**Kick-off: wrist-driven 3D printed prosthetic hand, right side**

A school workshop wants to make hands for young people who have lost their fingers and thumb but keep a working wrist and part of the palm. We need a printed hand that closes when the wearer bends the wrist down and opens by itself when the wrist relaxes. Expect 20 a year, each made to its wearer's measure. This project covers the first size.

**The wearer**
- The wrist is an oval of 45 × 30 mm. The forearm just behind it is about 40 mm wide.
- The remaining palm is 45 mm wide and 25 mm thick, and ends, rounded, 60 mm ahead of the wrist's axis.
- Comfortable wrist movement runs from 30° raised to straight. The hand must go from open to pinch within it.
- Full effort at the wrist is 3 N m.

**What it must do**
- Hold a tea glass, and pinch with at least 3 N between thumb and index finger.
- Carry 0.5 kg hung in the fingers.
- Survive 25 N that bends a fingertip backward.
- Let the fitter shift the wrist angle at which the hand is open over a span of at least 15°, with a hand tool.

**Limits**
- At most 165 mm from wrist axis to longest fingertip, and 95 mm from the axis back along the forearm.
- At most 170 g.
- Everyday use indoors and out, up to 40 °C, with sweat and splashes.
- No hard edges on the skin. Over the back of the wrist, hard rims must stay at least 6 mm apart, however far the hand is raised.
- The workshop must be able to exchange any broken digit with hand tools.

**Who makes it**
The workshop has a laser cutter, sewing machines, filament and resin printers, a small lathe and mill, a sheet-metal bench and vacuum forming. It buys from ordinary dealers in hardware, electronics, textiles, plastics, rubber goods and sports gear.

---

**What the wrist can give**

The wearer has 30° of wrist and 3 N m for five digits. An index finger that bends 80° at the knuckle and 48° at the middle joint, with lines about 6 and 4.5 mm from the pins, takes up 6 × 1.40 + 4.5 × 0.84 = 12 mm of line. Thirty degrees is 0.52 rad, so the lines must cross the wrist 12 / 0.52 = 23 mm above its axis. At 15 mm they would draw only 8 mm. The wrist itself reaches about 15 mm above its middle, so the lines belong in the roof over the back of the hand. They cross 21 to 26 mm above the axis and draw about 11 to 13.5 mm.

At full effort the lines carry 3000 / 24 = 125 N together. The wearer's palm pushes on the floor of the shell, 43 mm ahead of the axis, with 3000 / 43 = 70 N.

**From one wrist to five digits**

| Choice | Option | Result |
| --- | --- | --- |
| Drive | Rigid links | The thumb's hinge is turned 135° from the knuckles, so links in the fingers' plane can't work it |
| | **Lines in roof tunnels** | Follow any path |
| Number of lines | Five, each with its own adjuster | At 7.2 mm pitch the adjuster box grows from 24.8 to 39 mm and its edges hang some 5 mm above the gauntlet's round shoulders |
| | **Three** | Index with middle, ring with little, thumb alone |
| Return | Elastic cords in tunnels | A new cord must be threaded through the digit and tied, and it pulls both joints alike |
| | **Latex bands on the joints** | No tunnels, and changed by hand |

The thumb's tunnel passes over those of index and middle, with 0.6 mm of wall at the tightest crossing. At the wrist each tunnel flares with a 3 mm radius, so the line never turns over an edge.

**Room for the palm, and the reach**

The socket is 57 mm wide. Between the foam on its roof and floor it is 29.7 mm high at the mouth. It ends about 71 mm ahead of the axis. The index and middle lines come down just beyond it, so these knuckles sit at 87 mm. A 27 mm segment and a 34 mm tip bring the reach to 148 mm. Ring and little knuckles step back to 82.5 and 75.5 mm. The floor is a 2.7 mm slotted mesh, which lets the skin breathe.

**Ten small hinges**

Fingers stand 15.5 mm apart and are 13 mm wide. Each joint is a 5.6 mm tongue in a 6.2 mm slot, on a 5 mm pin in a 5.4 mm bore. The pins stay solid on the loaded side. A small latch on another side only keeps them in.

A fingertip bent back by 25 N, 53 mm from the knuckle, gives 1325 N mm. The opening stop lies about 8 mm above the pin and takes 1325 / 8 = 166 N on about 7.6 mm², or 22 MPa. The stop faces are relieved higher up, so that this force doesn't pry the band posts off.

Each joint has one band. The smaller one, stretched further, sits on the middle joint, so the knuckle closes first.

**A thumb that arrives on time**

The thumb points outward and 55° down when open, and swings under the palm. Its line guide starts 14 mm ahead of its pin, against 8 mm on the fingers, so its lever grows more as it shuts. In the pinch the lever is about 12 mm. With 25 N in each strand and half lost to friction, the thumb presses with 12.5 × 12 / 30 = 5 N, before its band takes a share. At the same pull the index finger holds only 12.5 × 7.7 / 46 = 2 N, so its strand must carry more than an equal share: 3 × 46 / 7.7 = 18 N after friction, or 36 N before it. The thumb needs 3 × 30 / 12 = 7.5 N, or 15 N before friction, so the two take 51 of the 125 N. The other three fingers meet nothing in a pinch and can still bend 20° or more at their middle joints, so only their bands load their strands. The hitch at the tensioner pin keeps the index finger from drawing line out of the middle one. Thumb and index finger have flat pads that face each other there.

**Wrist and adjustment**

The gauntlet's lugs sit inside the palm's ears, on 8.6 mm aluminium pins. Each pin goes from the inside through lug and ear into a cap, which an M4 x 8 screw holds on its end. A flat keys the pin in lug and cap, so that the turning ear can't loosen the screw. Toes on the lugs stop the hand at 45° raised, with the rims over the wrist about 8 mm apart.

Each line ends on a square pin drawn by a 3.5 × 25 screw in a box on the gauntlet. One turn moves the line 1.6 mm, or about 4° of wrist. The range is 6.2 mm in and 4 mm out, which puts the open position anywhere from about 45 to 20° raised.

**Making twenty a year, each to measure**

Tooling would serve one size only, so the shells, the digits and their pins are all filament printed.

| Pieces | Material | How made, and what that asks |
| --- | --- | --- |
| Palm | ASA | On its flat underside; teardrop tunnels and 50° roofs over the pins need no support |
| Gauntlet | ASA, solid | On its long edges; layers run through the lugs; the inner edges of lugs and necks are then filed round, below, above and in front |
| Tensioner box | ASA | On end, bores upright |
| 4 first segments, thumb segment | ASA | On flat undersides |
| 2 long and 2 short fingertips, thumb tip | ASA | Back up, on support |
| 5 tip pins, 4 knuckle and thumb base pins | PETG, solid | On a flat, so that latches bend along the layers |
| 2 wrist caps, 3 tensioner pins | PETG, solid | Lying |
| 2 wrist pins | Aluminium | Turned from 12 mm bar, flats milled, ends tapped M4, rims of the heads rounded |
| 2 liners, palm pad, 2 edge strips | Foam, 2 mm | Cut from self-adhesive sheet |

PETG goes where a piece snaps or takes a screw. ASA is printed under a hood that keeps draughts off and leads the fumes outdoors. Three thin coats of brush-on rubber, the kind for tool handles, cover each tip's pad and end. Its solvent can attack ASA, so it is tried on a scrap print first. Printing the gauntlet flat and bending it hot would leave the lugs' alignment to the bender's hand, and they have only 0.3 mm of side play.

Bought parts are the three tensioner screws, two M4 x 8 button head screws, the brush-on rubber, ten latex bands (7.9 mm at the knuckles, 6.4 mm at the middle joints) and braided fishing line of 0.6 mm and 356 N. That is 2.8 times the 125 N; a knot that halves its strength leaves 1.4. Two 25 mm hook-and-loop straps go through the gauntlet's slots at the fitting.

**Assembly and repair**

1. Stick in the foam, and fold a strip round each lower edge of the gauntlet. Put the pins and screws into the tensioner box, and slide it onto the gauntlet from the rear. The lines later pull it against its stop.
2. Pin the tips to their segments, then ring, little, index with middle, and thumb to the palm. Hook on the bands.
3. Join palm and gauntlet with pins, caps and M4 screws, with a drop of thread glue in each pin's hole.
4. Thread and tie the lines with the hand raised 30°, and glue the knots. The thumb's line is tied 2 mm looser.

A 2.5 mm screwdriver reaches every digit pin's latch. A new tip or segment also needs its line retied.

**Check against the brief**

| Target | Verdict |
| --- | --- |
| Fit to the wearer | Met in size: the 45 mm palm has 57 mm, the 45 mm wrist 46.8 mm between the lugs, and the 40 mm forearm about 40 mm between the foam; the foam gives 0.3 mm at the 30 mm wrist. The hinge lies about 2.5 mm below the wrist's own middle, to be tried on the wearer |
| 165 mm reach, 95 mm behind the axis | Met: 148 and 83.5 mm |
| 170 g | To be weighed: 141 g, of which the aluminium wrist pins of 0.6 cm³ take 2 × 0.6 × 2.7 = 3 g. Perhaps 10 g more with the gauntlet and the PETG pieces solid, 7 g for straps and 1 g for the rubber skins make about 159 g. This counts the other ASA pieces as three quarters full; printed solid they would add 34 g and break the limit |
| Open to pinch in 30° | To be tested; the index finger needs about 12 mm of line, but its strand crosses lowest, at 21 mm, and draws 21 × 0.52 = 11 mm. Its take-up must be worked out exactly, and its tunnel raised at the wrist if it falls short; the other digits need trial |
| Opens by itself | To be tested against line friction |
| 15° of adjustment | Met: about 25° |
| 3 N pinch, tea glass | Pinch to be tested: 3 N takes 51 of the lines' 125 N, and the bands' share, not yet measured, comes on top. Glass to be tested; bare tips would be slippery and could drop hot tea, so their pads have a rubber skin |
| 0.5 kg in the fingers | To be tested. Hung 47 mm ahead of the knuckles it needs 4.9 × 47 / 4.9 = 47 N of line, or 1.1 N m; 2.3 with half lost. With the palm up, the weight itself adds 4.9 × 0.134 = 0.66 N m at the wrist, which makes 2.9 of the 3 N m before the bands' share. The load must hang nearer the knuckles; how near is to be worked out |
| 25 N on a fingertip | To be tested; the thumb tip's pin has the least margin, about 1.3 by estimate |
| 3 N m | To be tested; the mesh floor is the first doubt, and the bending of its webs under the palm's 70 N must be worked out first. PETG wrist pins would have almost no margin under lasting load, so they are aluminium, held by a screw |
| 40 °C, sweat, splashes | To be tested. PLA softens near 55 °C, so a hot car or a very hot glass could deform it; the shells and digits are therefore ASA, which softens near 100 °C. It is weaker than PLA and shrinks more, so the loads and the hinges need a trial in it. The latex bands age with sun and sweat and are wearing parts. The zinc-plated screws can rust in sweat, and must be tried against stainless ones |
| No hard edges on skin | Met with foam and rounded rims. The gauntlet's long lower edges are square, so a strip of the liner's foam is folded round each, from the rear corner to 20 mm behind the axis. The lugs have no room for it beside the ears; from there on the inner edges are filed round, below, above and in front |
| 6 mm between rims | Met: about 8 mm at the 45° stop |
| Digits exchangeable | Met with a screwdriver, plus a new knot; the little finger must come off before the ring finger's pin can be drawn |
| 20 a year, to measure | Met without tooling; other sizes must keep the same plays |

Three more thin places stay open: the 1.05 mm wall round the tensioner screws, the top edge of the long tips' fork and the finger pins' slender latches. All three are quick to reprint, but each must be worked out under its load before release, and thickened where it is too weak.

I hold the release for a measured 3 N pinch and every other test and calculation still open above.

design.py (build123d, millimetres) builds the pieces and their assembly, and ends with product, the parts list, where each made piece names the folder of its shop programs. Its other words: bodies: what moves as one, the first standing still; joins: how the copies of a body hold; joints: a tree, each at 0 in the pose drawn; after: joints that move first; holds_by: the pair that keeps a setting, or hand, or load; lifted: off the floor for this move; stops: copies that meet at the end of a range; couples: gears, screws, belts and cables; springs: their two ends; cables: drawn only; order: each copy with the way it comes from, and how far; show: about six seconds of the product at work; comes_out: pulls right out; in_place: wound, tied or threaded where it sits; yearly: how many are made in a year; spec: the ratings, loads, sizes and flows of such a product; drives: what moves each axis; tools: tool points with their payload. Part 1 of 2:

FILE: design.py
"""Bending the wrist down draws three lines that close all five digits; ten rubber bands open them again.
The hand's own frame: x from the wrist axis to the fingers, y toward the thumb, z up from the palm's flat underside.
Each digit's frame: x along it from its hinge, z out of its back."""

import functools
import math

from build123d import *


# ---------------------------------------------------------------- axes
WRIST_Z = 17                         # about the middle of a wrist of 45 x 30 mm that lies on the mesh
# Bent back: against its stop, where it stands with unloaded lines, and at rest, where the lines come taut and the digits begin to shut.
# They grip a glass at 14 to 8 degrees, and pinch with the wrist straight. Each turn of the screws moves all this by 4 degrees.
WRIST_BACK, WRIST_REST = 45, 30
WRIST_DOWN = 20                      # it swings free so far past straight, for a hard pinch with the screws let out
FINGER_PITCH = 15.5
KNUCKLE_X = {"index": 87, "middle": 87, "ring": 82.5, "little": 75.5}
KNUCKLE_Y = {name: (1.5 - k) * FINGER_PITCH for k, name in enumerate(KNUCKLE_X)}
KNUCKLE_R = 6.5                      # also the height of the knuckle pins
MIDDLE_R = 6
SEGMENT_L = 27                       # knuckle to middle joint
KNUCKLE_BEND, MIDDLE_BEND = 80, 90
THUMB_X, THUMB_Y = 35, 45
THUMB_YAW, THUMB_DROP = 135, 55      # the open thumb points outward, back and down
THUMB_CANT = 5                       # its pin rises toward the fingers, so that it swings onto the index finger
THUMB_SINK = 1                       # and lies lower than theirs, so that both its cheeks stand on the printer's bed
BOSS = Pos(THUMB_X, THUMB_Y, KNUCKLE_R) * Rot(0, 0, THUMB_YAW)
THUMB_HINGE = BOSS * Pos(0, 0, -THUMB_SINK) * Rot(-THUMB_CANT, 0, 0)
THUMB_SEGMENT_L = 32
THUMB_BASE_BEND = 90
# both joints of each digit in the pinch, where the pads of thumb and index finger lie flat on each other
PINCH = {"index": (KNUCKLE_BEND, 48), "middle": (KNUCKLE_BEND, 70), "ring": (KNUCKLE_BEND, 70), "little": (KNUCKLE_BEND, 48), "thumb": (68.5, 5)}
LIE_ROLL, LIE_PITCH, LIE_HEIGHT = 24, 2, 17.3

# ---------------------------------------------------------------- hinges
TONGUE_W = 5.6
SIDE_PLAY = 0.3                      # beside each tongue and lug
SLOT_W = TONGUE_W + 2 * SIDE_PLAY
SWING_PLAY = 0.6                     # round each nose: more than the 0.35 that a loaded link floats on its pin
STOP_GAP = 0.05
PIN_D = 5
BORE_PLAY = 0.4                      # on the diameter, where a tongue or ear turns
BORE_D = PIN_D + BORE_PLAY
SEAT_PLAY = 0.3                      # on the diameter and round the head, where the pin stands still
SEAT_GABLE, SEAT_SAG = 50, 0.3       # the palm's seats print without support: the slope of their roofs, and more room over the head
HEAD_SIDE, HEAD_T = 0.8, 1.3         # how far the head stands out to each side, and its thickness
WRIST_PIN_D, WRIST_HEAD_T = 8.6, 1.6   # of aluminium: a printed one would creep under the lines' lasting pull
PIN_FLAT = {PIN_D: 0.5, WRIST_PIN_D: 1.2}   # the flat keys the pin in its walls; a printed pin lies on it
LATCH_L, LATCH_T, LATCH_H = 7, 1.1, 2   # root to barb, thickness, height; going in, it is strained 1.5%
PIN_LEAN = 25                        # of the pins in tips and wrist, so that the load is square to their flats and passes by their latches
LATCH_DOWN, LATCH_UP = 90, -90 - PIN_LEAN
LATCH_SUNK = 0.1                     # under the pin's round
LATCH_GAP = (0.4, 0.8)               # behind it, at root and barb: pressed home, with the pin's play, the barb is clear by 0.5
BARB, BARB_L, BARB_CREST = 0.45, 1.2, 0.3   # over its hole's edge
KNUCKLE_BARB = 0.6                   # higher on the palm's pins, which the lines lift into their seats' pointed roofs
WRIST_SCREW_D, WRIST_SCREW_L, WRIST_SCREW_HEAD = 4, 8, (7.6, 2.2)   # button head screw M4 x 8 in the wrist pin's end
WRIST_TAP_D, WRIST_TAP_L = 3.3, 9    # the hole that is tapped for it
CAP_KEY = 1                          # how far the wrist pin's end, with its flat, sits in the cap
END_PLAY = 0.2                       # under the barb
LEAD_IN = 0.4
FORK_POCKET = 1.5                    # for head and barb, in each side of a fork
KNUCKLE_HEAD_Y, THUMB_HEAD_Y = 6, 8.4   # from a slot's middle to the seat of its pin's head
KNUCKLE_BARB_Y, THUMB_BARB_Y = 9, 10.4   # and to the window that its barb opens into
LONG_PIN_TAIL = 2.4                  # in the wall beyond the middle finger
WINDOW_W, WINDOW_L = 3, 2.4          # takes a 2.5 mm screwdriver

# ---------------------------------------------------------------- bands and their posts
BAND_D, KNOT_D = 1.2, 2.6
POST_W, POST_HOOK = 3.4, 0.7
BUTT_RELIEF = 0.2                    # the posts butt only at their feet, so that a finger bent back doesn't pry them off
KNUCKLE_SEAT, MIDDLE_SEAT = 8, 6.4             # the floors that the bands lie on
KNUCKLE_BAND_Z, MIDDLE_BAND_Z = KNUCKLE_SEAT + BAND_D / 2, MIDDLE_SEAT + BAND_D / 2
BRIDGE_X, BRIDGE_FOOT = -7.2, 4.8    # the arch that carries the palm's post over the slot
# a post: hooked end, butt end, top at the hook, top at the butt, corner radius of the butt
PALM_POST = (-6.5, 0, 11.2, 11.2, 0.3)
KNUCKLE_POST = (8, STOP_GAP, 10.4, 11.2, 0.3)
MIDDLE_POST = (-4, 4.4, 9.8, 9.8, 1)
TIP_POST = (14.3, 5.8, 9.6, 9.6, 1.5)
MOAT_X, NOTCH_X, RECESS_X = -9.6, 9.4, 16.6
MOAT_R = 1.4
MOAT_FLARE = {"index": 15, "little": -30}     # the outer walls lean out, so that they end in no feather edge

# ---------------------------------------------------------------- digits
SEGMENT_W, THUMB_SEGMENT_W = (13, 12.2), (17, 15.5)   # at the rear, at the front
SEGMENT_TOP = (10.5, 8.7)
SEGMENT_BROW = (4.3, 10)             # where the rear face meets the back
SEGMENT_WAIST = 0.3
TIP_W, THUMB_TIP_W = 12.2, 15.5
TIP_TOP = 9
TIP_STRAIGHT, TIP_BEND_R = 14, 14
FINGER_BEND, THUMB_BEND = 34, 18     # the last joint is a fixed bend
LONG_END, SHORT_END, THUMB_END = 12, 8.5, 11          # beyond the bend
# along the bend and the end: share of the way, share of the width, back, pad, pad radius, twist
FINGER_ROWS = ([(0.5, 0.99, 8.8, -5.7, 2.8, 0), (1, 0.95, 8, -5, 3.3, 0)],
               [(0.5, 0.85, 6.9, -4.3, 3.5, 0), (1, 0.71, 5.4, -3.8, 3.4, 0)])
# the thumb's end is broad, and turns its pad toward the fingers
THUMB_ROWS = ([(0.5, 1, 8.9, -5.9, 2.6, 2), (1, 1, 8.7, -5.8, 2.9, 8)],
              [(0.35, 1, 7.9, -5.7, 3.3, 19), (0.7, 0.97, 6.6, -5.5, 3.5, 28), (1, 0.88, 4.9, -5.2, 3.5, 34)])
# a finger's flat pad: how far behind the end it crosses the middle line, its slope under the end, and its turn toward the thumb
PAD_BACK, PAD_SLOPE, PAD_TURN, PAD_EDGE_R = 1.4, 31, 20, 0.8
TIP_BACK, TIP_PAD_R, TIP_END_R = 0.38, 2.4, 3   # the back's radius as a share of the width
TIP_CLEAR = 7.1                      # room for the tongue in the fork
TIE_X, TIE_Z, TIE_D, TIE_W, TIE_ROOM = 12, 1, 3.5, 4.4, 1.8   # the bar that the line is tied to; this high, it keeps its lever when shut
TIE_STRIP = (3.2, 1.2)               # closes the underside over the knot, and leaves a slot to thread it by

# ---------------------------------------------------------------- lines
LINE_D = 0.6
HITCH_X, HITCH_Z, HITCH_R, HITCH_PITCH = 3, -1, 1.8, 0.8   # the knot before each outer tensioner pin
KNUCKLE_DRUM_R, MIDDLE_DRUM_R = 4.6, 3.6   # floor of the groove round each tongue
GROOVE_W = 1.8
GUIDE_FLOOR = 1.4                    # closes the groove under the segment
GUIDE_END = 2                        # short of the front pin, and rounded for the line
# Where the guide begins sets a digit's pace. As the joint shuts, the line spans from the palm to there, and its lever grows:
# at a knuckle from 4.9 to 7.7 mm, at the thumb's base from 5.9 to 13 mm, so that the thumb starts with the fingers and meets them
GUIDE_X, THUMB_GUIDE_X = 8, 14
TUNNEL_R, TUNNEL_APEX = 1, 1.4       # teardrop, printed without support
DIVE_X, DIVE_FOOT = -12.5, -2        # the line leaves the back of the hand here for its slot
GROOVE_POINT, GROOVE_FLARE, GROOVE_WIDTHS = 2.5, 8, (0.9, 1.8, 1.9, 1.9)   # where a tunnel comes up into the open
GROOVES = {"thumb": (12, -2), "index": (10, 2.5), "middle": (0, 2.5), "ring": (-10, 2.5), "little": (-32, 2.5)}   # lean, run past the tunnel's end
# At the wrist each tunnel turns round, and flares upward and sideways as a fairlead: 29 N in a strand press it with 16 MPa
THROAT_R, FAIRLEAD_R, FAIRLEAD_TURN, APEX_FADE = 1.1, 3, 70, (5, 12)
CREST_R = 4                          # where a line turns down out of its groove
SHAFT_X, SHAFT_D, SHAFT_MOUTH, SHAFT_TOP = -13.2, 2.6, 15, 27   # the thumb's line goes down behind its pin
SHAFT_LIP_Z, SHAFT_LIP_R = 5.6, 4    # and leaves the shaft over a round lip, this far above the pin
THUMB_HOLE = tuple((THUMB_HINGE * Pos(SHAFT_X, 0, SHAFT_MOUTH)).position)[:2]
# x, y, depth under the back of the hand. The thumb's tunnel passes over two others to the middle tensioner pin
TUNNELS = {
    "thumb": [(7, 0, 4), (10.5, 0, 4), (14, 0.2, 3.9), (21, 2.2, 3), (27.5, 7.2, 2.3), (33, 15, 2.5), (36, 21.4, 2.7), (38.4, 26, 2.1), (41, 30.2, 1), (*THUMB_HOLE, 1.4)],
    "index": [(7, 16, 4.7), (14, 16, 4.7), (22, 15.6, 5.1), (33, 15.6, 5.9), (48, 17.6, 3.6), (62, 20.3, 2.8), (69, 21.8, 1.5), (73, 22.7, 0.6), (76, 23.2, 0.5)],
    "middle": [(7, 8, 4.2), (14, 7.9, 4.2), (21, 7.6, 4.7), (27, 7.2, 5.3), (38, 6.4, 4.4), (50, 6.1, 3.4), (64, 6.6, 2.9), (71, 7.2, 1.6), (74, 7.5, 0.8), (76, 7.7, 0.5)],
    "ring": [(7, -8, 4.2), (20, -8.6, 3.9), (35, -10.3, 3), (48, -10.8, 2.8), (58, -10.3, 2.8), (64, -9.4, 1.5), (68, -8.6, 0.6), (71.5, -7.8, 0.5)],
    "little": [(7, -16, 4.7), (20, -17.4, 4.2), (34, -21, 3.3), (46, -23.5, 3.2), (53, -24.2, 3), (58, -24.1, 1.6), (61.5, -23.7, 0.7), (64.5, -23.2, 0.5)],
}

# ---------------------------------------------------------------- palm
# x, little-finger side, thumb side, y of the crown, height, height of the upright sides, fullness toward the little finger and toward the thumb
PALM_ROWS = [
    (4, -34.6, 34.6, 0, 42.5, 16, 2.2, 2.2),
    (11, -34.8, 34.6, 0, 42.5, 16, 2.2, 2.2),
    (20, -38, 34.9, 0, 42.4, 15, 2, 2.15),
    (31, -39.6, 35.6, 1.5, 42, 12.5, 1.9, 2.1),
    (41, -39.1, 36.4, 2, 41, 10, 1.8, 1.9),
    (50, -37.4, 36.7, 4, 38.6, 9, 1.6, 1.9),
    (58, -34.6, 36.2, 6, 34.6, 8.5, 1.7, 2.1),
    (68, -32.4, 34.8, 8, 27.6, 8, 1.8, 2.4),
    (78, -30.2, 32.7, 11, 20.2, 8, 1.7, 2.9),
    (87, -28.5, 30, 14, 14.6, 8, 1.6, 3.2),
    (95, -27.5, 28.6, 15, 10.5, 8, 1.6, 3.2),
]
# The room for the wearer's hand: 57 wide and at its mouth 33.7 high, of which the soft liner and pad take 4. Its roof falls toward the fingers
ROOF_X, ROOF_Z, ROOF_FALL = 12.5, 36.4, 4
ROOM_ROWS = [
    *[(x, -28.6, 28.6, 0, ROOF_Z - fall, 14 - fall, 1.85, 1.85) for x in range(0, 41, 8) for fall in [(x - ROOF_X) * math.tan(math.radians(ROOF_FALL))]],
    (50, -28, 28.6, 3, 32, 10, 1.6, 1.9),
    (58, -25, 28, 5, 28, 9, 1.5, 2.1),
    (64, -19, 26.5, 7, 23, 8, 1.5, 2.2),
    (68.5, -11, 24, 8, 17.2, 8, 1.6, 2.2),
    (71.5, -3, 20, 9, 11.5, 8, 1.8, 2.2),
]
ARCH_X, ARCH_LEAN = 8, 8             # the rear face at the wrist axis, and its forward lean
RIM_R = 1.2                          # on the rims of palm and gauntlet, which close over the back of the wrist
FLOOR_T, FLOOR_X, FLOOR_LIP_R = 2.7, 11.5, 2   # the mesh; its rear edge is round for the wearer's skin
MESH_X, MESH_PITCH, MESH_COUNT, MESH_SLOT = 18, 6.5, 8, (5.6, 1.8)   # basket weave
MESH_BLANK = [(3, 7), (4, 7), (5, 7), (7, 7)]   # row and column, at the thumb's notch and the front corner
KNUCKLES_W, KNUCKLES_EDGE_R = 61, 3
NOSE_SLOPE = 52
EAR_R, EAR_IN, EAR_OUT, EAR_EDGE_R = 9, 28.7, 34.4, 0.8
EAR_ROOT = (22, 14)                  # where its top line has sunk into the palm's side
EAR_FOOT_X = -3.5                    # where its rear edge meets the underside
LEDGE_L, LEDGE_R = 5, 1              # inside each ear's foot: the lug's toe lands on it, and keeps the rims 8 mm apart
BOSS_FACET = 8.8
BOSS_BLEND, BOSS_EDGE_R = 4, 1.5
NOTCH_W, NOTCH_WALL = 27, 2          # under the boss for the shut thumb, walled off from the wearer
BOSS_LIP_X = 0.4                     # the lip over the thumb's moat is cut back blunt to here
# contours of the thumb's boss about its pin (outward, toward the wrist): height, front flank, rear flank
BOSS_ROWS = [
    (0, [(-22, -1.8), (-17, -5.4), (-11, -8.2), (0, -9.7), (9, -9.8)], [(9, 9.2), (6, 9.8), (3.8, 11.8), (2.9, 15), (3.3, 18.4), (4, 21.6)]),
    (7, [(-22, -1.8), (-17, -5.3), (-11, -8.1), (0, -9.6), (9, -9.7)], [(9, 9.1), (6, 9.7), (3.8, 11.7), (2.8, 15), (3.2, 18.4), (3.9, 21.6)]),
    (13, [(-23, -1.2), (-17, -4.7), (-11, -7.2), (0, -8.6), (9, -8.7)], [(9, 8.6), (5, 9.3), (2.6, 11.2), (1.5, 14.4), (1.7, 18), (2.4, 21.3)]),
    (17, [(-24, -0.4), (-18, -2.8), (-11.5, -4.6), (0, -5.6), (9, -5.7)], [(9, 7), (4, 7.6), (0.9, 9.4), (-0.8, 12.6), (-1, 16.6), (-0.4, 20.4)]),
    (19.5, [(-25, 0.2), (-19, -0.5), (-11.5, -1.3), (0, -2), (9, -2.1)], [(9, 4.8), (2.6, 5.4), (-1.2, 7.5), (-3.3, 10.7), (-4, 15), (-3.4, 19.4)]),
]

# ---------------------------------------------------------------- wrist and gauntlet (its frame lies on the wrist axis)
CAP_D, CAP_T, CAP_WEB, CAP_RECESS_D, CAP_EDGE_R = 17, 4.6, 2.2, 11, 2.2
CAP_PLAY = 0.3
LUG_R, LUG_T, LUG_X = 8.5, 5, -5.5
TOE_X, TOE_H, TOE_R = 13, 3, 1       # the lug's lower front corner is the wrist's back stop
LUG_OUT = EAR_IN - SIDE_PLAY
LUG_IN = LUG_OUT - LUG_T
CAP_Y = EAR_OUT + CAP_PLAY - LUG_IN - WRIST_HEAD_T   # from the seat of the wrist pin's head
WRIST_PIN_L = CAP_Y + CAP_KEY
GAUNTLET_FRONT, GAUNTLET_REAR, GAUNTLET_TOP = -16, -83.5, 22
GAUNTLET_WALL = 3                    # in the crown
FLAT_HALF, SHOULDER_R, FLARE, TAPER = 4.4, 20, 12, 3   # flat top at the front, bend, flare of the sides, widening to the rear
RELIEF = 0.6                         # the side panels stand this proud of the crown, and the strap bars as much again
RIM_SET_BACK = 1.5                   # of the panels and the rail, from the rear rim
CROWN_W, BAR_TOP, BAR_RAMP, CORNER_R = 31, 2.5, 3, 4
NECK_ROWS = [(GAUNTLET_FRONT, 0, 17.5), (-13.5, 0.08, 15), (-11, 0.35, 11.6), (-8.5, 0.75, 9.2), (LUG_X, 1, LUG_R)]   # x, share of the way out to the lug, top
STRAP_SLOT, STRAP_X, STRAP_Z = (26, 3.4), (-34, -65), -2.2
RAIL_TOP_W, RAIL_ROOT_W, RAIL_H = 9.4, 6.8, 2.4
RAIL_STOP = (3.5, 14)                # closes the dovetail toward the wrist
RAIL_PLAY, RAIL_LIP_R = 0.3, 0.5     # all round, and the blunt lips of the box's groove

# ---------------------------------------------------------------- tensioner
BOX_FRONT, BOX_L, BOX_W, BOX_H = -32, 29.6, 24.8, 11.4
BOX_CHAMFER, BOX_EDGE_R, BOX_FOOT_R, BOX_END_T = 2.8, 3, 2.5, 3
BOX_LEAD_IN = 0.3
SLIDER_PITCH, SLIDER_Z = 7.2, 6.9    # above the gauntlet's crown
SLIDER_W, SLIDER_L, SLIDER_OUT, SLIDER_PLAY = 5.6, 33, 7, 0.4
SLIDER_EDGE = 0.5
EYE_X, EYE_R, EYE_L, EYE_H = -0.5, 2.9, 5.2, 2      # the line turns round a half-round bar
SCREW_D, SCREW_L, SCREW_HEAD_D, SCREW_PITCH, SCREW_POINT = 3.5, 25, 7, 1.575, 4.2   # countersunk wood screw 3.5 x 25
SCREW_OUT = 6.5                      # the working setting with unloaded lines; as they come taut, they draw the heads onto their seats
SCREW_LET_OUT = 4                    # how far a screw is backed out from there at most; 11 mm then stay in the pin
SCREW_HOLE_D, SCREW_SEAT_D = 3.9, 5.2
PILOT_D, PILOT_L = 3, 23             # 0.85 of the screw, so that it doesn't split the pin

# ---------------------------------------------------------------- foam liners
LINER_T = 2
PALM_LINER_L, PALM_LINER_R, PALM_LINER_ARC = 28, 33, 76
# the pad on the mesh, clockwise from its rear edge and clear of the thumb's notch; its vents lie over slots, by row and column
PALM_PAD = [(13.5, 23), (33, 23), (41, 15), (47, 15), (55, 23), (64, 23), (68, 14), (68, -8), (56, -23), (13.5, -23)]
PAD_VENT_D, PAD_VENTS = 4, [(row, column) for row in (1, 3, 5) for column in (1, 3, 5)]
ARM_LINER_X, ARM_LINER_L, ARM_LINER_LEG = -18.5, 59.5, 4
EDGE_STRIP_X, EDGE_STRIP_H = -20, 3.5   # round the gauntlet's lower edges: the front end, and the height up the wall, below the strap slots


def sin(degrees):
    return math.sin(math.radians(degrees))


def cos(degrees):
    return math.cos(math.radians(degrees))


def tan(degrees):
    return math.tan(math.radians(degrees))


def tangent(radius, point, way):
    """Where a line from the point touches a circle about the origin, counterclockwise (1) or clockwise (-1) from it."""
    point = Vector(point)
    return point.normalized().rotate(Axis.Z, way * math.degrees(math.acos(radius / point.length))) * radius


def across(y):
    """A side-view plane (x, z) at y; it extrudes toward -y."""
    return Plane.XZ.offset(-y)


def pin_at(head_y, latch=LATCH_DOWN):
    """A snap pin across its joint, with its head's seat at head_y and its latch turned away from the load."""
    return Pos(0, head_y, 0) * Rot(0, latch, 0)


KNUCKLES = {name: Pos(x, KNUCKLE_Y[name], KNUCKLE_R) for name, x in KNUCKLE_X.items()}
KNUCKLES["thumb"] = THUMB_HINGE * Rot(0, THUMB_DROP, 0)
ROOF = Pos(ROOF_X, 0, ROOF_Z) * Rot(0, ROOF_FALL, 0)
ARCH = Plane((ARCH_X, 0, WRIST_Z), z_dir=(cos(ARCH_LEAN), 0, -sin(ARCH_LEAN)))
WRIST = Pos(0, 0, WRIST_Z) * Rot(0, WRIST_BACK, 0)
WRIST_PINS = [Rot(0, -PIN_LEAN, 0) * Rot(turn, 0, 0) * pin_at(LUG_IN + WRIST_HEAD_T) for turn in (0, 180)]
HEEL_X = KNUCKLE_R * (1 - cos(KNUCKLE_BEND)) / sin(KNUCKLE_BEND) + STOP_GAP   # meets the palm's underside when the knuckle is shut


# ================================================================ shared features
def post(seat, hook, butt, hook_top, butt_top, butt_r):
    """A band post on its seat. One end overhangs as a hook; the other is the butt."""
    way = math.copysign(1, hook - butt)
    with BuildPart() as part:
        foot, crown = (hook - way * POST_HOOK, butt), (hook, butt + way * BUTT_RELIEF)
        for z, (end, back) in ((seat - 0.3, foot), (seat + 0.9, foot), (seat + 1.8, crown), (butt_top + 1, crown)):
            with BuildSketch(Plane.XY.offset(z)) as plan:
                with Locations(((end + back) / 2, 0)):
                    Rectangle(abs(end - back), POST_W)
                fillet(plan.vertices().group_by(Axis.X)[-1 if way > 0 else 0], POST_W / 2 - 0.1)
                fillet(plan.vertices().group_by(Axis.X)[0 if way > 0 else -1], butt_r)
        loft(ruled=True)
        split(bisect_by=Plane((butt, 0, butt_top), z_dir=((butt_top - hook_top) / (hook - butt), 0, 1)), keep=Keep.BOTTOM)
        chamfer(part.faces().sort_by(Axis.Z)[-1].edges(), 0.25)
    return part.part


def rounded_section(width, top, bottom, top_r, bottom_r):
    """A digit's cross-section: round on its back, nearly square on its pad."""
    with BuildSketch() as section:
        with Locations((0, (top + bottom) / 2)):
            Rectangle(width, top - bottom)
        fillet(section.vertices().group_by(Axis.Y)[-1], top_r)
        fillet(section.vertices().group_by(Axis.Y)[0], bottom_r)
    return section.sketch.face()


def bore(diameter, y0, y1):
    """A pin's bore along y, with a lead-in at each mouth."""
    r = diameter / 2
    with BuildPart() as part:
        with BuildSketch():
            Polygon((0, y0), (r + LEAD_IN, y0), (r, y0 + LEAD_IN), (r, y1 - LEAD_IN), (r + LEAD_IN, y1), (0, y1), align=None)
        revolve(axis=Axis.Y)
    return part.part


def pin_section(d, grow=0):
    """Across a pin, or grown for its hole: round, with the flat that it is printed on."""
    with BuildSketch() as section:
        Circle(d / 2 + grow)
        with Locations((0, PIN_FLAT[d] - d / 2 - grow)):
            Rectangle(d, d, align=(Align.CENTER, Align.MAX), mode=Mode.SUBTRACT)
    return section.sketch


def head_section(d, grow=0):
    with BuildSketch() as section:
        with Locations((0, PIN_FLAT[d] / 2)):
            Rectangle(d + 2 * (HEAD_SIDE + grow), d - PIN_FLAT[d] + 2 * grow)
    return section.sketch


def lug_outline(grow=0):
    """The gauntlet's lug about the wrist axis, with its toe."""
    r, toe = LUG_R + grow, (TOE_X + grow, TOE_H - LUG_R)
    with BuildSketch() as outline:
        Polygon((0, 0), (0, -r), (toe[0], -r), toe, tangent(r, toe, 1), align=None)
        fillet(outline.vertices().group_by(Axis.X)[-1], TOE_R)
        Circle(r)
    return outline.sketch


# The seats lie as their pin does: its head bears at the origin, its shank runs along +y, its latch is on the +x side.
def keyway(length):
    """Lets the barb pass through a bore, on the side that the load doesn't press on"""
    with BuildPart() as part:
        Box(PIN_D / 2 + BARB + SEAT_PLAY, length, LATCH_H + BORE_PLAY, align=(Align.MIN, Align.CENTER, Align.CENTER))
    return part.part


def head_seat(d, wall, reach):
    """The head's pocket, and the hole through the first wall."""
    with BuildPart() as part:
        with BuildSketch(Plane.XZ):
            add(head_section(d, SEAT_PLAY / 2))
        extrude(amount=reach)
        with BuildSketch(Plane.XZ):
            add(pin_section(d, SEAT_PLAY / 2))
        extrude(amount=-wall - 0.1)
        if d == PIN_D:   # the wrist pin has no barb
            with Locations((0, wall / 2, 0)):
                add(keyway(wall + 0.2))
    return part.part


def far_seat(d, mouth, end):
    """The pin's hole in a further wall, with a lead-in at its mouth."""
    with BuildPart() as part:
        for y, flare in ((mouth - 0.1, LEAD_IN + 0.1), (mouth + LEAD_IN, 0), (end, 0)):
            with BuildSketch(across(y)):
                add(pin_section(d, SEAT_PLAY / 2 + flare))
        loft(ruled=True)
    return part.part


def barb_window(catch, reach):
    """The barb springs out here, and a screwdriver reaches it from that side."""
    with BuildPart() as part:
        with Locations((PIN_D / 2 - LATCH_SUNK - LATCH_T - LATCH_GAP[1], catch, 0)):
            Box(reach, WINDOW_L, WINDOW_W, align=(Align.MIN, Align.MIN, Align.CENTER))
    return part.part


def gable(start, end):
    """The pointed roof of a seat that is printed lying"""
    r = (PIN_D + SEAT_PLAY) / 2 + 0.05
    half, eaves = r * sin(SEAT_GABLE), r * cos(SEAT_GABLE)
    with BuildPart() as part:
        with BuildSketch(across(end)):
            Polygon((0, -half), (0, half), (-eaves, half), (-r / cos(SEAT_GABLE), 0), (-eaves, -half), align=None)
        extrude(amount=end - start)
    return part.part


def knuckle_seat(head_y, barb_y, reach, through=0):
    """A knuckle pin's seat. Its barb lies in a window that is open to the palm's underside:
    pressed in and pushed back with a screwdriver, the pin stands out by its head and is drawn"""
    with BuildPart() as part:
        add(head_seat(PIN_D, head_y - SLOT_W / 2, reach))
        add(far_seat(PIN_D, head_y + SLOT_W / 2, head_y + barb_y + through))
        add(barb_window(head_y + barb_y, KNUCKLE_R))
        add(gable(0, head_y + barb_y + through))
        with BuildSketch(Plane.XZ):
            with Locations((-SEAT_SAG, 0)):
                add(head_section(PIN_D, SEAT_PLAY / 2))
        extrude(amount=reach)
    return part.part


# ================================================================ digits
def segment(length, widths, guide_x, drop=0):
    """First segment: a tongue at each end, a post on each tongue, and the line's guide underneath."""
    front = length - MIDDLE_R - STOP_GAP
    rear = SEGMENT_BROW[0] - 1
    with BuildPart() as part:
        # body
        for share, waist in ((0, 0), (0.6, SEGMENT_WAIST), (1, 0)):
            width = widths[0] + share * (widths[1] - widths[0]) - waist
            top = SEGMENT_TOP[0] + share * (SEGMENT_TOP[1] - SEGMENT_TOP[0])
            with BuildSketch(Plane.YZ.offset(rear + share * (front - rear))):
                add(rounded_section(width, top, -KNUCKLE_R - 0.6, 0.45 * width, 2))
        loft()
        split(bisect_by=Plane.XY.offset(-KNUCKLE_R))
        # the heel stops the knuckle shut; the front face stops the tip both ways
        with BuildSketch(Plane.XZ):
            Polygon((0, -KNUCKLE_R), (HEEL_X, -KNUCKLE_R), (KNUCKLE_R + 0.4, 1), SEGMENT_BROW, (SEGMENT_BROW[0] - 0.3, 11), (0, 11), align=None)
            Circle(KNUCKLE_R + SWING_PLAY)
            with Locations((length, 0)):
                Circle(MIDDLE_R + SWING_PLAY)
        extrude(amount=widths[0], both=True, mode=Mode.SUBTRACT)
        # tongues, with a 45 degree foot on the bed
        with BuildSketch(Plane.XZ):
            Circle(KNUCKLE_R)
            with Locations((length, 0)):
                Circle(MIDDLE_R)
            foot = KNUCKLE_R * cos(45)
            Polygon((-foot, -foot), (KNUCKLE_R - 2 * foot, -KNUCKLE_R), (length + 2 * MIDDLE_R * cos(45) - KNUCKLE_R, -KNUCKLE_R),
                    (length + MIDDLE_R * cos(45), -MIDDLE_R * cos(45)), (length + MIDDLE_POST[1], 0), (length + MIDDLE_POST[1], MIDDLE_SEAT), (NOTCH_X, MIDDLE_SEAT),
                    (NOTCH_X, KNUCKLE_SEAT), (STOP_GAP, KNUCKLE_SEAT), (STOP_GAP, 0), align=None)
        extrude(amount=TONGUE_W / 2, both=True)
        # notch for the band, and the posts
        with BuildSketch(Plane.XY.offset(KNUCKLE_SEAT)):
            RectangleRounded(2 * NOTCH_X, SLOT_W, 2.4)
        extrude(amount=5, mode=Mode.SUBTRACT)
        add(post(KNUCKLE_SEAT, *KNUCKLE_POST))
        with Locations((length, 0, 0)):
            add(post(MIDDLE_SEAT, *MIDDLE_POST))
        # pin bores
        with Locations((0, 0, 0), (length, 0, 0)):
            add(bore(BORE_D, -TONGUE_W / 2, TONGUE_W / 2), mode=Mode.SUBTRACT)
        with Locations(Rot(0, -drop, 0) * pin_at(0), Pos(length, 0, 0) * pin_at(0, LATCH_UP)):
            add(keyway(SLOT_W), mode=Mode.SUBTRACT)
        # the line's groove round both tongues, bridged under the body
        with BuildSketch(Plane.XZ):
            Polygon((-9, -9), (length + 9, -9), (length + 9, 1), (length, -1), (0, -1), (-9, 6), align=None)
            with Locations((length / 2, 0)):
                SlotCenterToCenter(length, 2 * MIDDLE_DRUM_R, mode=Mode.SUBTRACT)
            Circle(KNUCKLE_DRUM_R, mode=Mode.SUBTRACT)
            with Locations((guide_x, -KNUCKLE_R + GUIDE_FLOOR)):
                RectangleRounded(length - guide_x - GUIDE_END, 5, 0.9, align=(Align.MIN, Align.MAX), mode=Mode.SUBTRACT)
        extrude(amount=GROOVE_W / 2, both=True, mode=Mode.SUBTRACT)
    return part.part


def station(angle, run=0, twist=0):
    """Across a tip, so far round its fixed bend and beyond it."""
    x = TIP_STRAIGHT + TIP_BEND_R * sin(angle) + run * cos(angle)
    z = -TIP_BEND_R * (1 - cos(angle)) - run * sin(angle)
    return Plane(Rot(-twist, 0, 0) * Plane((x, 0, z), x_dir=(0, 1, 0), z_dir=(cos(angle), 0, -sin(angle))).location)


def finger_pad(end):
    """The flat under a finger's end; its z points out of it."""
    return station(FINGER_BEND, end - PAD_BACK).location * Rot(PAD_SLOPE, PAD_TURN, 0)


def pinching(name, length):
    """Where a digit's tip lies in the pinch."""
    base, tip = PINCH[name]
    return KNUCKLES[name] * Rot(0, base, 0) * Pos(length, 0, 0) * Rot(0, tip, 0)


def thumb_pad():
    """The flat under the thumb's end, which faces the index finger's in the pinch."""
    return pinching("thumb", THUMB_SEGMENT_L).inverse() * pinching("index", SEGMENT_L) * finger_pad(LONG_END) * Pos(0, 0, STOP_GAP) * Rot(180, 0, 0)


def fingertip(width, bend, end, bend_rows, end_rows, flat):
    """Fork, band recess, fixed bend and flat pad."""
    rows = [(station(0), 1, TIP_TOP, -MIDDLE_R, TIP_PAD_R)]
    rows += [(station(share * bend, 0, twist), *rest) for share, *rest, twist in bend_rows]
    rows += [(station(bend, share * end, twist), *rest) for share, *rest, twist in end_rows]
    with BuildPart() as part:
        for plane, share, back, pad, pad_r in rows:
            with BuildSketch(plane):
                add(rounded_section(share * width, back, pad, TIP_BACK * share * width, pad_r))
        loft()
        fillet(part.faces().filter_by(GeomType.PLANE).sort_by(Axis.X)[-1].edges(), TIP_END_R)
        split(bisect_by=Plane(flat), keep=Keep.BOTTOM)
        fillet(part.faces().filter_by(Plane(flat)).edges(), PAD_EDGE_R)
        with BuildSketch(station(0)):
            add(rounded_section(width, TIP_TOP, -MIDDLE_R, TIP_BACK * width, TIP_PAD_R))
        extrude(amount=-TIP_STRAIGHT - MIDDLE_R)
        # the fork is round below the pin and square above it, where it stops the joint open
        with BuildSketch(Plane.XZ):
            Rectangle(2 * MIDDLE_R, 2 * MIDDLE_R, align=Align.MAX)
            Circle(MIDDLE_R, mode=Mode.SUBTRACT)
        extrude(amount=width, both=True, mode=Mode.SUBTRACT)
        with BuildSketch(Plane.XZ):
            Circle(TIP_CLEAR)
            Polygon((-9, -9), (TIP_CLEAR, -9), (TIP_CLEAR, 0), (TIP_POST[1] - 0.6, 0), (TIP_POST[1] - 0.6, 12), (-9, 12), align=None)
        extrude(amount=SLOT_W / 2, both=True, mode=Mode.SUBTRACT)
        # band recess and post
        with BuildSketch(Plane.XY.offset(MIDDLE_SEAT)):
            RectangleRounded(2 * RECESS_X, SLOT_W, 2.8)
        extrude(amount=5, mode=Mode.SUBTRACT)
        add(post(MIDDLE_SEAT, *TIP_POST))
        # the pin's seats in both cheeks, with a pocket for its head and one for its barb
        seat = width / 2 - FORK_POCKET
        with Locations(pin_at(-seat, LATCH_UP)):
            add([head_seat(PIN_D, seat - SLOT_W / 2, width), far_seat(PIN_D, seat + SLOT_W / 2, width), barb_window(2 * seat, PIN_D - 1)], mode=Mode.SUBTRACT)
        # a way round the tie bar
        with BuildSketch(Plane.XZ):
            room = TIE_D / 2 + TIE_ROOM
            with Locations((TIE_X + room, TIE_Z + room)):
                RectangleRounded(TIE_X + room, 15, 2.5, align=Align.MAX)
            with Locations((TIE_X, TIE_Z)):
                Circle(TIE_D / 2, mode=Mode.SUBTRACT)
            with Locations((TIE_X - 0.4, -MIDDLE_R)):
                RectangleRounded(TIE_STRIP[0], 2 * TIE_STRIP[1], 0.5, mode=Mode.SUBTRACT)
        extrude(amount=TIE_W / 2, both=True, mode=Mode.SUBTRACT)
    return part.part


def make_first_segment():
    return segment(SEGMENT_L, SEGMENT_W, GUIDE_X)


def make_thumb_segment():
    return segment(THUMB_SEGMENT_L, THUMB_SEGMENT_W, THUMB_GUIDE_X, THUMB_DROP)


def make_long_fingertip():
    return fingertip(TIP_W, FINGER_BEND, LONG_END, *FINGER_ROWS, finger_pad(LONG_END))


def make_short_fingertip():
    return fingertip(TIP_W, FINGER_BEND, SHORT_END, *FINGER_ROWS, finger_pad(SHORT_END))


def make_thumb_tip():
    return fingertip(THUMB_TIP_W, THUMB_BEND, THUMB_END, *THUMB_ROWS, thumb_pad())


# ================================================================ pins and caps
def snap_pin(catch, length=None, over=BARB):
    """An axle that is solid from its head to its end, and so bears in both walls and all through the tongue.
    A latch, let into the side that the load doesn't press on, only keeps it in: its barb opens behind the wall at catch.
    It lies on its flat: the head's seat at the origin, the shank along +y, the latch on the +x side."""
    d, barb = PIN_D, catch + END_PLAY
    root, end = barb - LATCH_L, barb + BARB_L
    outer = d / 2 - LATCH_SUNK
    inner, rise = outer - LATCH_T, SEAT_PLAY / 2 + over
    with BuildPart() as part:
        with BuildSketch(Plane.XZ):
            add(pin_section(d))
        extrude(amount=-(length or end))
        chamfer(part.faces().sort_by(Axis.Y)[-1].edges(), LEAD_IN)
        # room for the latch
        with BuildSketch() as room:
            Polygon((d, root), (d, catch + WINDOW_L), (inner - LATCH_GAP[1], catch + WINDOW_L), (inner - LATCH_GAP[1], barb), (inner - LATCH_GAP[0], root), align=None)
            fillet(room.vertices().group_by(Axis.Y)[0].sort_by(Axis.X)[0], LATCH_GAP[0] / 2)
        extrude(amount=d, both=True, mode=Mode.SUBTRACT)
        # the latch and its barb, rounded to their hole
        for shift, outline in ((0, [(inner, root), (outer, root), (outer, barb), (inner, barb)]),
                               (rise, [(inner, barb), (d / 2 + rise, barb), (d / 2 + rise, barb + BARB_CREST), (outer - LATCH_SUNK, end), (inner, end)])):
            with BuildPart():
                with BuildSketch():
                    Polygon(*outline, align=None)
                extrude(amount=LATCH_H / 2, both=True)
                with Locations((shift, 0, 0)):
                    Cylinder(d / 2, 4 * end, rotation=(90, 0, 0), mode=Mode.INTERSECT)
        with BuildSketch(Plane.XZ):
            add(head_section(d))
        extrude(amount=HEAD_T)
    return part.part


def make_finger_pin():
    return snap_pin(TIP_W - 2 * FORK_POCKET)


def make_thumb_tip_pin():
    return snap_pin(THUMB_TIP_W - 2 * FORK_POCKET)


def make_long_knuckle_pin():
    """Its latch lies in the wall between the two fingers. It goes in from the thumb side, and so is of the other hand."""
    return mirror(snap_pin(KNUCKLE_HEAD_Y + KNUCKLE_BARB_Y, KNUCKLE_HEAD_Y + FINGER_PITCH + SLOT_W / 2 + LONG_PIN_TAIL, over=KNUCKLE_BARB), about=Plane.XZ)


def make_short_knuckle_pin():
    """Its shank ends short of the barb, to clear the long pin."""
    return snap_pin(KNUCKLE_HEAD_Y + KNUCKLE_BARB_Y, KNUCKLE_HEAD_Y + KNUCKLE_BARB_Y - END_PLAY, over=KNUCKLE_BARB)


def make_thumb_base_pin():
    return snap_pin(THUMB_HEAD_Y + THUMB_BARB_Y, over=KNUCKLE_BARB)


def make_wrist_pin():
    """Turned, with a flat milled along head and shank, and a tapped hole in its end. It lies as the other pins do."""
    with BuildPart() as part:
        with BuildSketch(Plane.XZ):
            add(pin_section(WRIST_PIN_D))
        extrude(amount=-WRIST_PIN_L)
        chamfer(part.faces().sort_by(Axis.Y)[-1].edges(), LEAD_IN)
        # the head is round, between two flats
        with BuildSketch(Plane.XZ):
            Circle(WRIST_PIN_D / 2 + HEAD_SIDE)
            with Locations((0, PIN_FLAT[WRIST_PIN_D] / 2)):
                Rectangle(2 * WRIST_PIN_D, WRIST_PIN_D - PIN_FLAT[WRIST_PIN_D], mode=Mode.INTERSECT)
        extrude(amount=WRIST_HEAD_T)
        with BuildSketch(across(WRIST_PIN_L)):
            Circle(WRIST_TAP_D / 2)
        extrude(amount=WRIST_TAP_L, mode=Mode.SUBTRACT)
    return part.part


def make_wrist_screw():
    """Its origin is under its head, and it points along -y. Inside the pin its thread is drawn as wide as the hole that is tapped for it."""
    r, (head_d, head_h), web = WRIST_SCREW_D / 2, WRIST_SCREW_HEAD, CAP_WEB - CAP_KEY
    with BuildPart() as part:
        with BuildSketch():
            Polygon((0, -WRIST_SCREW_L), (WRIST_TAP_D / 2, -WRIST_SCREW_L), (WRIST_TAP_D / 2, -web), (r, -web), (r, 0),
                    (head_d / 2, 0), (head_d / 2 - 0.6, 1.3), (head_d / 2 - 1.6, head_h), (0, head_h), align=None)
        revolve(axis=Axis.Y)
        with BuildSketch(across(head_h)):
            RegularPolygon(1.44, 6)
        extrude(amount=1.3, mode=Mode.SUBTRACT)
    return part.part


def make_wrist_cap():
    with BuildPart() as part:
        Cylinder(CAP_D / 2, CAP_T, align=(Align.CENTER, Align.CENTER, Align.MIN))
        fillet(part.edges().sort_by(Axis.Z)[-1], CAP_EDGE_R)
        chamfer(part.faces().sort_by(Axis.Z)[0].edges(), 2 * LEAD_IN)
        with Locations((0, 0, CAP_WEB)):
            Cylinder(CAP_RECESS_D / 2, CAP_T, align=(Align.CENTER, Align.CENTER, Align.MIN), mode=Mode.SUBTRACT)
        # the pin's end sits keyed in the cap, so that the ear can't turn it and loosen the screw
        with BuildSketch():
            add(pin_section(WRIST_PIN_D, SEAT_PLAY / 2), rotation=180)
        extrude(amount=CAP_KEY, mode=Mode.SUBTRACT)
        Cylinder((WRIST_SCREW_D + SEAT_PLAY) / 2, 2 * CAP_T, mode=Mode.SUBTRACT)
    return part.part


# ================================================================ palm
def vault(rows, floor):
    """A smooth body through arched sections with upright sides."""
    with BuildPart() as part:
        for x, y0, y1, crown, height, side, full0, full1 in rows:
            arch = []
            for angle in range(0, 181, 15):
                edge, full = (y1, full1) if angle < 90 else (y0, full0)
                arch.append((crown + (edge - crown) * abs(cos(angle)), side + (height - side) * abs(sin(angle)) ** (2 / full) * (0 < angle < 180)))
            with BuildSketch(Plane.YZ.offset(x)):
                with BuildLine():
                    add(Edge.make_spline([Vector(*p) for p in ((y1, floor), (y1, (floor + side) / 2), *arch, (y0, (floor + side) / 2), (y0, floor))], parameters=list(range(len(arch) + 4))))
                    Line((y0, floor), (y1, floor))
                make_face()
        loft()
    return part.part


@functools.cache
def palm_skin():
    return vault(PALM_ROWS, -1)


@functools.cache
def tunnel_points(name):
    points = []
    for x, y, depth in TUNNELS[name]:
        top = max(point.Z for point, _ in palm_skin().find_intersection_points(Axis((x, y, 0), (0, 0, 1))))
        points.append(Vector(x, y, top - depth))
    return points


def tunnel_path(name):
    """The middle of a line's tunnel, from the wrist toward its digit."""
    return Edge.make_spline(tunnel_points(name))


def tunnel_mouth(name):
    """Where the tunnel leaves the arch at the wrist."""
    return tunnel_path(name).intersect(ARCH)[0].center()


def dive_z(name, x=DIVE_X):
    """The line's height over its knuckle pin where it turns down into the slot."""
    return tunnel_path(name).intersect(Plane.YZ.offset(KNUCKLE_X[name] + x))[0].center().Z - KNUCKLE_R


def dive(before, crest, foot):
    """A slit whose floor leaves that of a groove at before, and goes over a round crest down to foot: three points (x, z)."""
    with BuildPart() as part:
        with BuildSketch(Plane.XZ) as side:
            Polygon((before[0], before[1] + 6), before, crest, foot, (foot[0], before[1] + 6), align=None)
            fillet(side.vertices().sort_by_distance(crest)[0], CREST_R)
        extrude(amount=THROAT_R, both=True)
    return part.part


def finger_dive(name):
    x = DIVE_X - CREST_R / 2
    return KNUCKLES[name] * dive((x, dive_z(name, x) - TUNNEL_R), (DIVE_X, dive_z(name) - TUNNEL_APEX), (MOAT_X + 1, DIVE_FOOT))


def thumb_dive():
    end, ahead = tunnel_path("thumb") @ 1, tunnel_points("thumb")[-1] - tunnel_points("thumb")[-2]
    frame = Plane((end.X, end.Y, 0), x_dir=(ahead.X, ahead.Y, 0), z_dir=(0, 0, 1))
    lip = -SHAFT_D / 2
    before, crest = [tunnel_path("thumb").intersect(Plane(frame.origin, z_dir=frame.x_dir).offset(x))[0].center().Z for x in (lip - CREST_R / 2, lip)]
    return frame.location * dive((lip - CREST_R / 2, before - TUNNEL_APEX), (lip, crest - 2 * TUNNEL_R), (lip + 0.7, crest - 2 * CREST_R))


def fairlead_row(turn):
    """So far round the fairlead's curve: the distance from the mouth, and by how much the section's middle has risen and its radius grown."""
    throat = FAIRLEAD_R * sin(FAIRLEAD_TURN) + (THROAT_R + FAIRLEAD_R * (1 - cos(FAIRLEAD_TURN))) * tan(ARCH_LEAN)
    return throat - FAIRLEAD_R * sin(turn), FAIRLEAD_R * (1 - cos(turn)) / 2


def fairlead():
    """A tunnel's mouth at the wrist. Its floor runs straight on; its top and sides curve away, so that the line never meets an edge."""
    with BuildPart() as part:
        for x, flare in map(fairlead_row, range(0, FAIRLEAD_TURN + 11, 10)):
            with BuildSketch(Plane.YZ.offset(x)):
                with Locations((0, flare)):
                    Circle(THROAT_R + flare)
        loft()
        with BuildSketch(Plane.YZ.offset(x)):
            with Locations((0, flare)):
                Circle(THROAT_R + flare)
        extrude(amount=-FAIRLEAD_R)
        # the throat narrows into the tunnel
        for x, r in ((0, THROAT_R), (FAIRLEAD_R, TUNNEL_R / 2)):
            with BuildSketch(Plane.YZ.offset(fairlead_row(0)[0] + x)):
                Circle(r)
        loft()
    return part.part


def thumb_shaft():
    """From the hole behind the boss down to the lip, and under that a slit in which the line swings with the thumb."""
    back, lip = SHAFT_X - SHAFT_D / 2, SHAFT_X + SHAFT_D / 2
    with BuildPart() as part:
        with BuildSketch(Plane.XZ) as slit:
            top, foot = SHAFT_LIP_Z + SHAFT_LIP_R, -KNUCKLE_R - 1
            Polygon((back, top), (back, foot), (lip + (SHAFT_LIP_Z - foot) / tan(THUMB_DROP - 5), foot), (lip, SHAFT_LIP_Z), (lip, top), align=None)
            fillet(slit.vertices().sort_by_distance((lip, SHAFT_LIP_Z))[0], SHAFT_LIP_R)
        extrude(amount=SHAFT_D / 2 + 0.1, both=True)
        with Locations((SHAFT_X, 0, top)):
            Cylinder(SHAFT_D / 2 - 0.05, SHAFT_TOP - KNUCKLE_R - top, align=(Align.CENTER, Align.CENTER, Align.MIN))
    return part.part


def tunnel(name):
    path = tunnel_path(name)
    with BuildPart() as part:
        for k in range(17):
            ahead = path % (k / 16)
            pointed = min(max((path.length * k / 16 - APEX_FADE[0]) / APEX_FADE[1], 0.1), 1)
            apex = TUNNEL_R + pointed * (TUNNEL_APEX - TUNNEL_R)
            with BuildSketch(Plane(path @ (k / 16), x_dir=Vector(0, 0, 1).cross(ahead), z_dir=ahead)):
                with BuildLine():
                    y = TUNNEL_R ** 2 / apex
                    x = math.sqrt(TUNNEL_R ** 2 - y ** 2)
                    ThreePointArc((-x, y), (0, -TUNNEL_R), (x, y))
                    Polyline((x, y), (0, apex), (-x, y))
                make_face()
        loft()
    return part.part

def groove(name):
    """Where the tunnel comes up through the back of the hand it opens as a pointed groove, which leans with the slope so that its lips are blunt."""
    path = tunnel_path(name)
    opens = path.param_at_point(tunnel_points(name)[-3])
    lean, overrun = GROOVES[name]
    stations = [(opens - GROOVE_POINT / path.length, 0, 0), (opens, 0, GROOVE_FLARE), ((opens + 1) / 2, 0, GROOVE_FLARE), (1, overrun, GROOVE_FLARE)]
    with BuildPart() as part:
        for (share, beyond, flare), width in zip(stations, GROOVE_WIDTHS):
            ahead = path % share
            with BuildSketch(Plane(path @ share, x_dir=Vector(0, 0, 1).cross(ahead), z_dir=ahead).offset(beyond)):
                Polygon((-width / 2, 0), (width / 2, 0), (width / 2 + 4 * tan(lean + flare), 4), (4 * tan(lean - flare) - width / 2, 4), align=None)
        loft(ruled=True)
    return part.part


def thumb_boss():
    with BuildPart() as part:
        for z, front, rear in BOSS_ROWS:
            with BuildSketch(Plane.XY.offset((z or -2) - KNUCKLE_R)):
                with BuildLine():
                    Spline(*front)
                    Line(front[-1], rear[0])
                    Spline(*rear)
                    Polyline(rear[-1], (-20, 14), front[0])
                make_face()
        loft()
    return part.part


def nose_room(reach):
    """All that lies before a finger knuckle's round nose, from the little-finger side to reach beyond the slot's middle."""
    brow = Vector(sin(NOSE_SLOPE), cos(NOSE_SLOPE)) * KNUCKLE_R
    with BuildPart() as part:
        with BuildSketch(across(reach)):
            with BuildLine():
                ThreePointArc((0, -KNUCKLE_R), (KNUCKLE_R, 0), brow)
                Polyline(brow, brow + Vector(-cos(NOSE_SLOPE), sin(NOSE_SLOPE)) * 25, (30, 30), (30, -9), (0, -9), (0, -KNUCKLE_R))
            make_face()
        extrude(amount=2 * KNUCKLES_W)
    return part.part


def thumb_notch():
    """Under the boss, where the thumb swings in until its heel meets the palm."""
    tilt, shut = THUMB_DROP + THUMB_BASE_BEND - KNUCKLE_BEND, THUMB_DROP + THUMB_BASE_BEND
    chin = Vector(-sin(tilt), -cos(tilt)) * KNUCKLE_R
    heel = chin + Vector(-cos(tilt), sin(tilt)) * (HEEL_X + 0.7)
    with BuildPart() as part:
        with BuildSketch(across(THUMB_SEGMENT_W[0] / 2 + SWING_PLAY)):
            with BuildLine():
                RadiusArc(chin, (0, -KNUCKLE_R), -KNUCKLE_R)
                Polyline((0, -KNUCKLE_R), (0, -9), (heel.X + (heel.Y + 9) / tan(shut), -9), heel, chin)
            make_face()
        extrude(amount=NOTCH_W)
    return part.part


def thumb_room():
    """All that lies before the boss's nose, and the notch under it."""
    facet = [(x, (BOSS_FACET - x * sin(THUMB_DROP)) / cos(THUMB_DROP)) for x in (KNUCKLE_R, 0)]
    with BuildPart() as part:
        add(thumb_notch())
        with BuildSketch(Plane.XZ):
            with BuildLine():
                RadiusArc((0, -KNUCKLE_R), (KNUCKLE_R, 0), -KNUCKLE_R)
                Polyline((KNUCKLE_R, 0), *facet, (15, facet[1][1]), (15, -9), (0, -9), (0, -KNUCKLE_R))
            make_face()
        extrude(amount=13, both=True)
    return part.part


def knuckle_slot():
    """The tongue's slot under its bridge, the band's moat above it, and the shaft behind it for the line."""
    with BuildPart() as part:
        with BuildSketch(Plane.XY.offset(-9)):
            with Locations((MOAT_X, 0)):
                RectangleRounded(22, SLOT_W, MOAT_R, align=(Align.MIN, Align.CENTER))
        extrude(amount=28)
        with BuildSketch(Plane.XZ):
            Polygon((BRIDGE_X, BRIDGE_FOOT), (0, BRIDGE_FOOT), (0, KNUCKLE_SEAT), (BRIDGE_X, KNUCKLE_SEAT), align=None)
            Circle(KNUCKLE_R + SWING_PLAY, mode=Mode.SUBTRACT)
        extrude(amount=SLOT_W, both=True, mode=Mode.SUBTRACT)
    return part.part


def mesh_place(row, column):
    return MESH_X + row * MESH_PITCH, (column - (MESH_COUNT - 1) / 2) * MESH_PITCH


def back_stop():
    """The ledge inside the thumb-side ear. Its slope lies against the lug's toe when the wrist is bent right back"""
    low, high = [(WRIST * Pos(x, 0, -LUG_R - STOP_GAP)).position for x in (TOE_X, TOE_X - LEDGE_L)]
    with BuildPart() as part:
        with BuildSketch(across(EAR_IN + 1)):
            Polygon((EAR_FOOT_X, 0), (low.X, 0), (low.X, low.Z), (high.X, high.Z), (EAR_FOOT_X, high.Z), align=None)
        extrude(amount=EAR_IN + 1 - LUG_IN)
        fillet(part.faces().sort_by(Axis.Y)[0].edges().sort_by(Axis.Z)[1:], LEDGE_R)
    return part.part
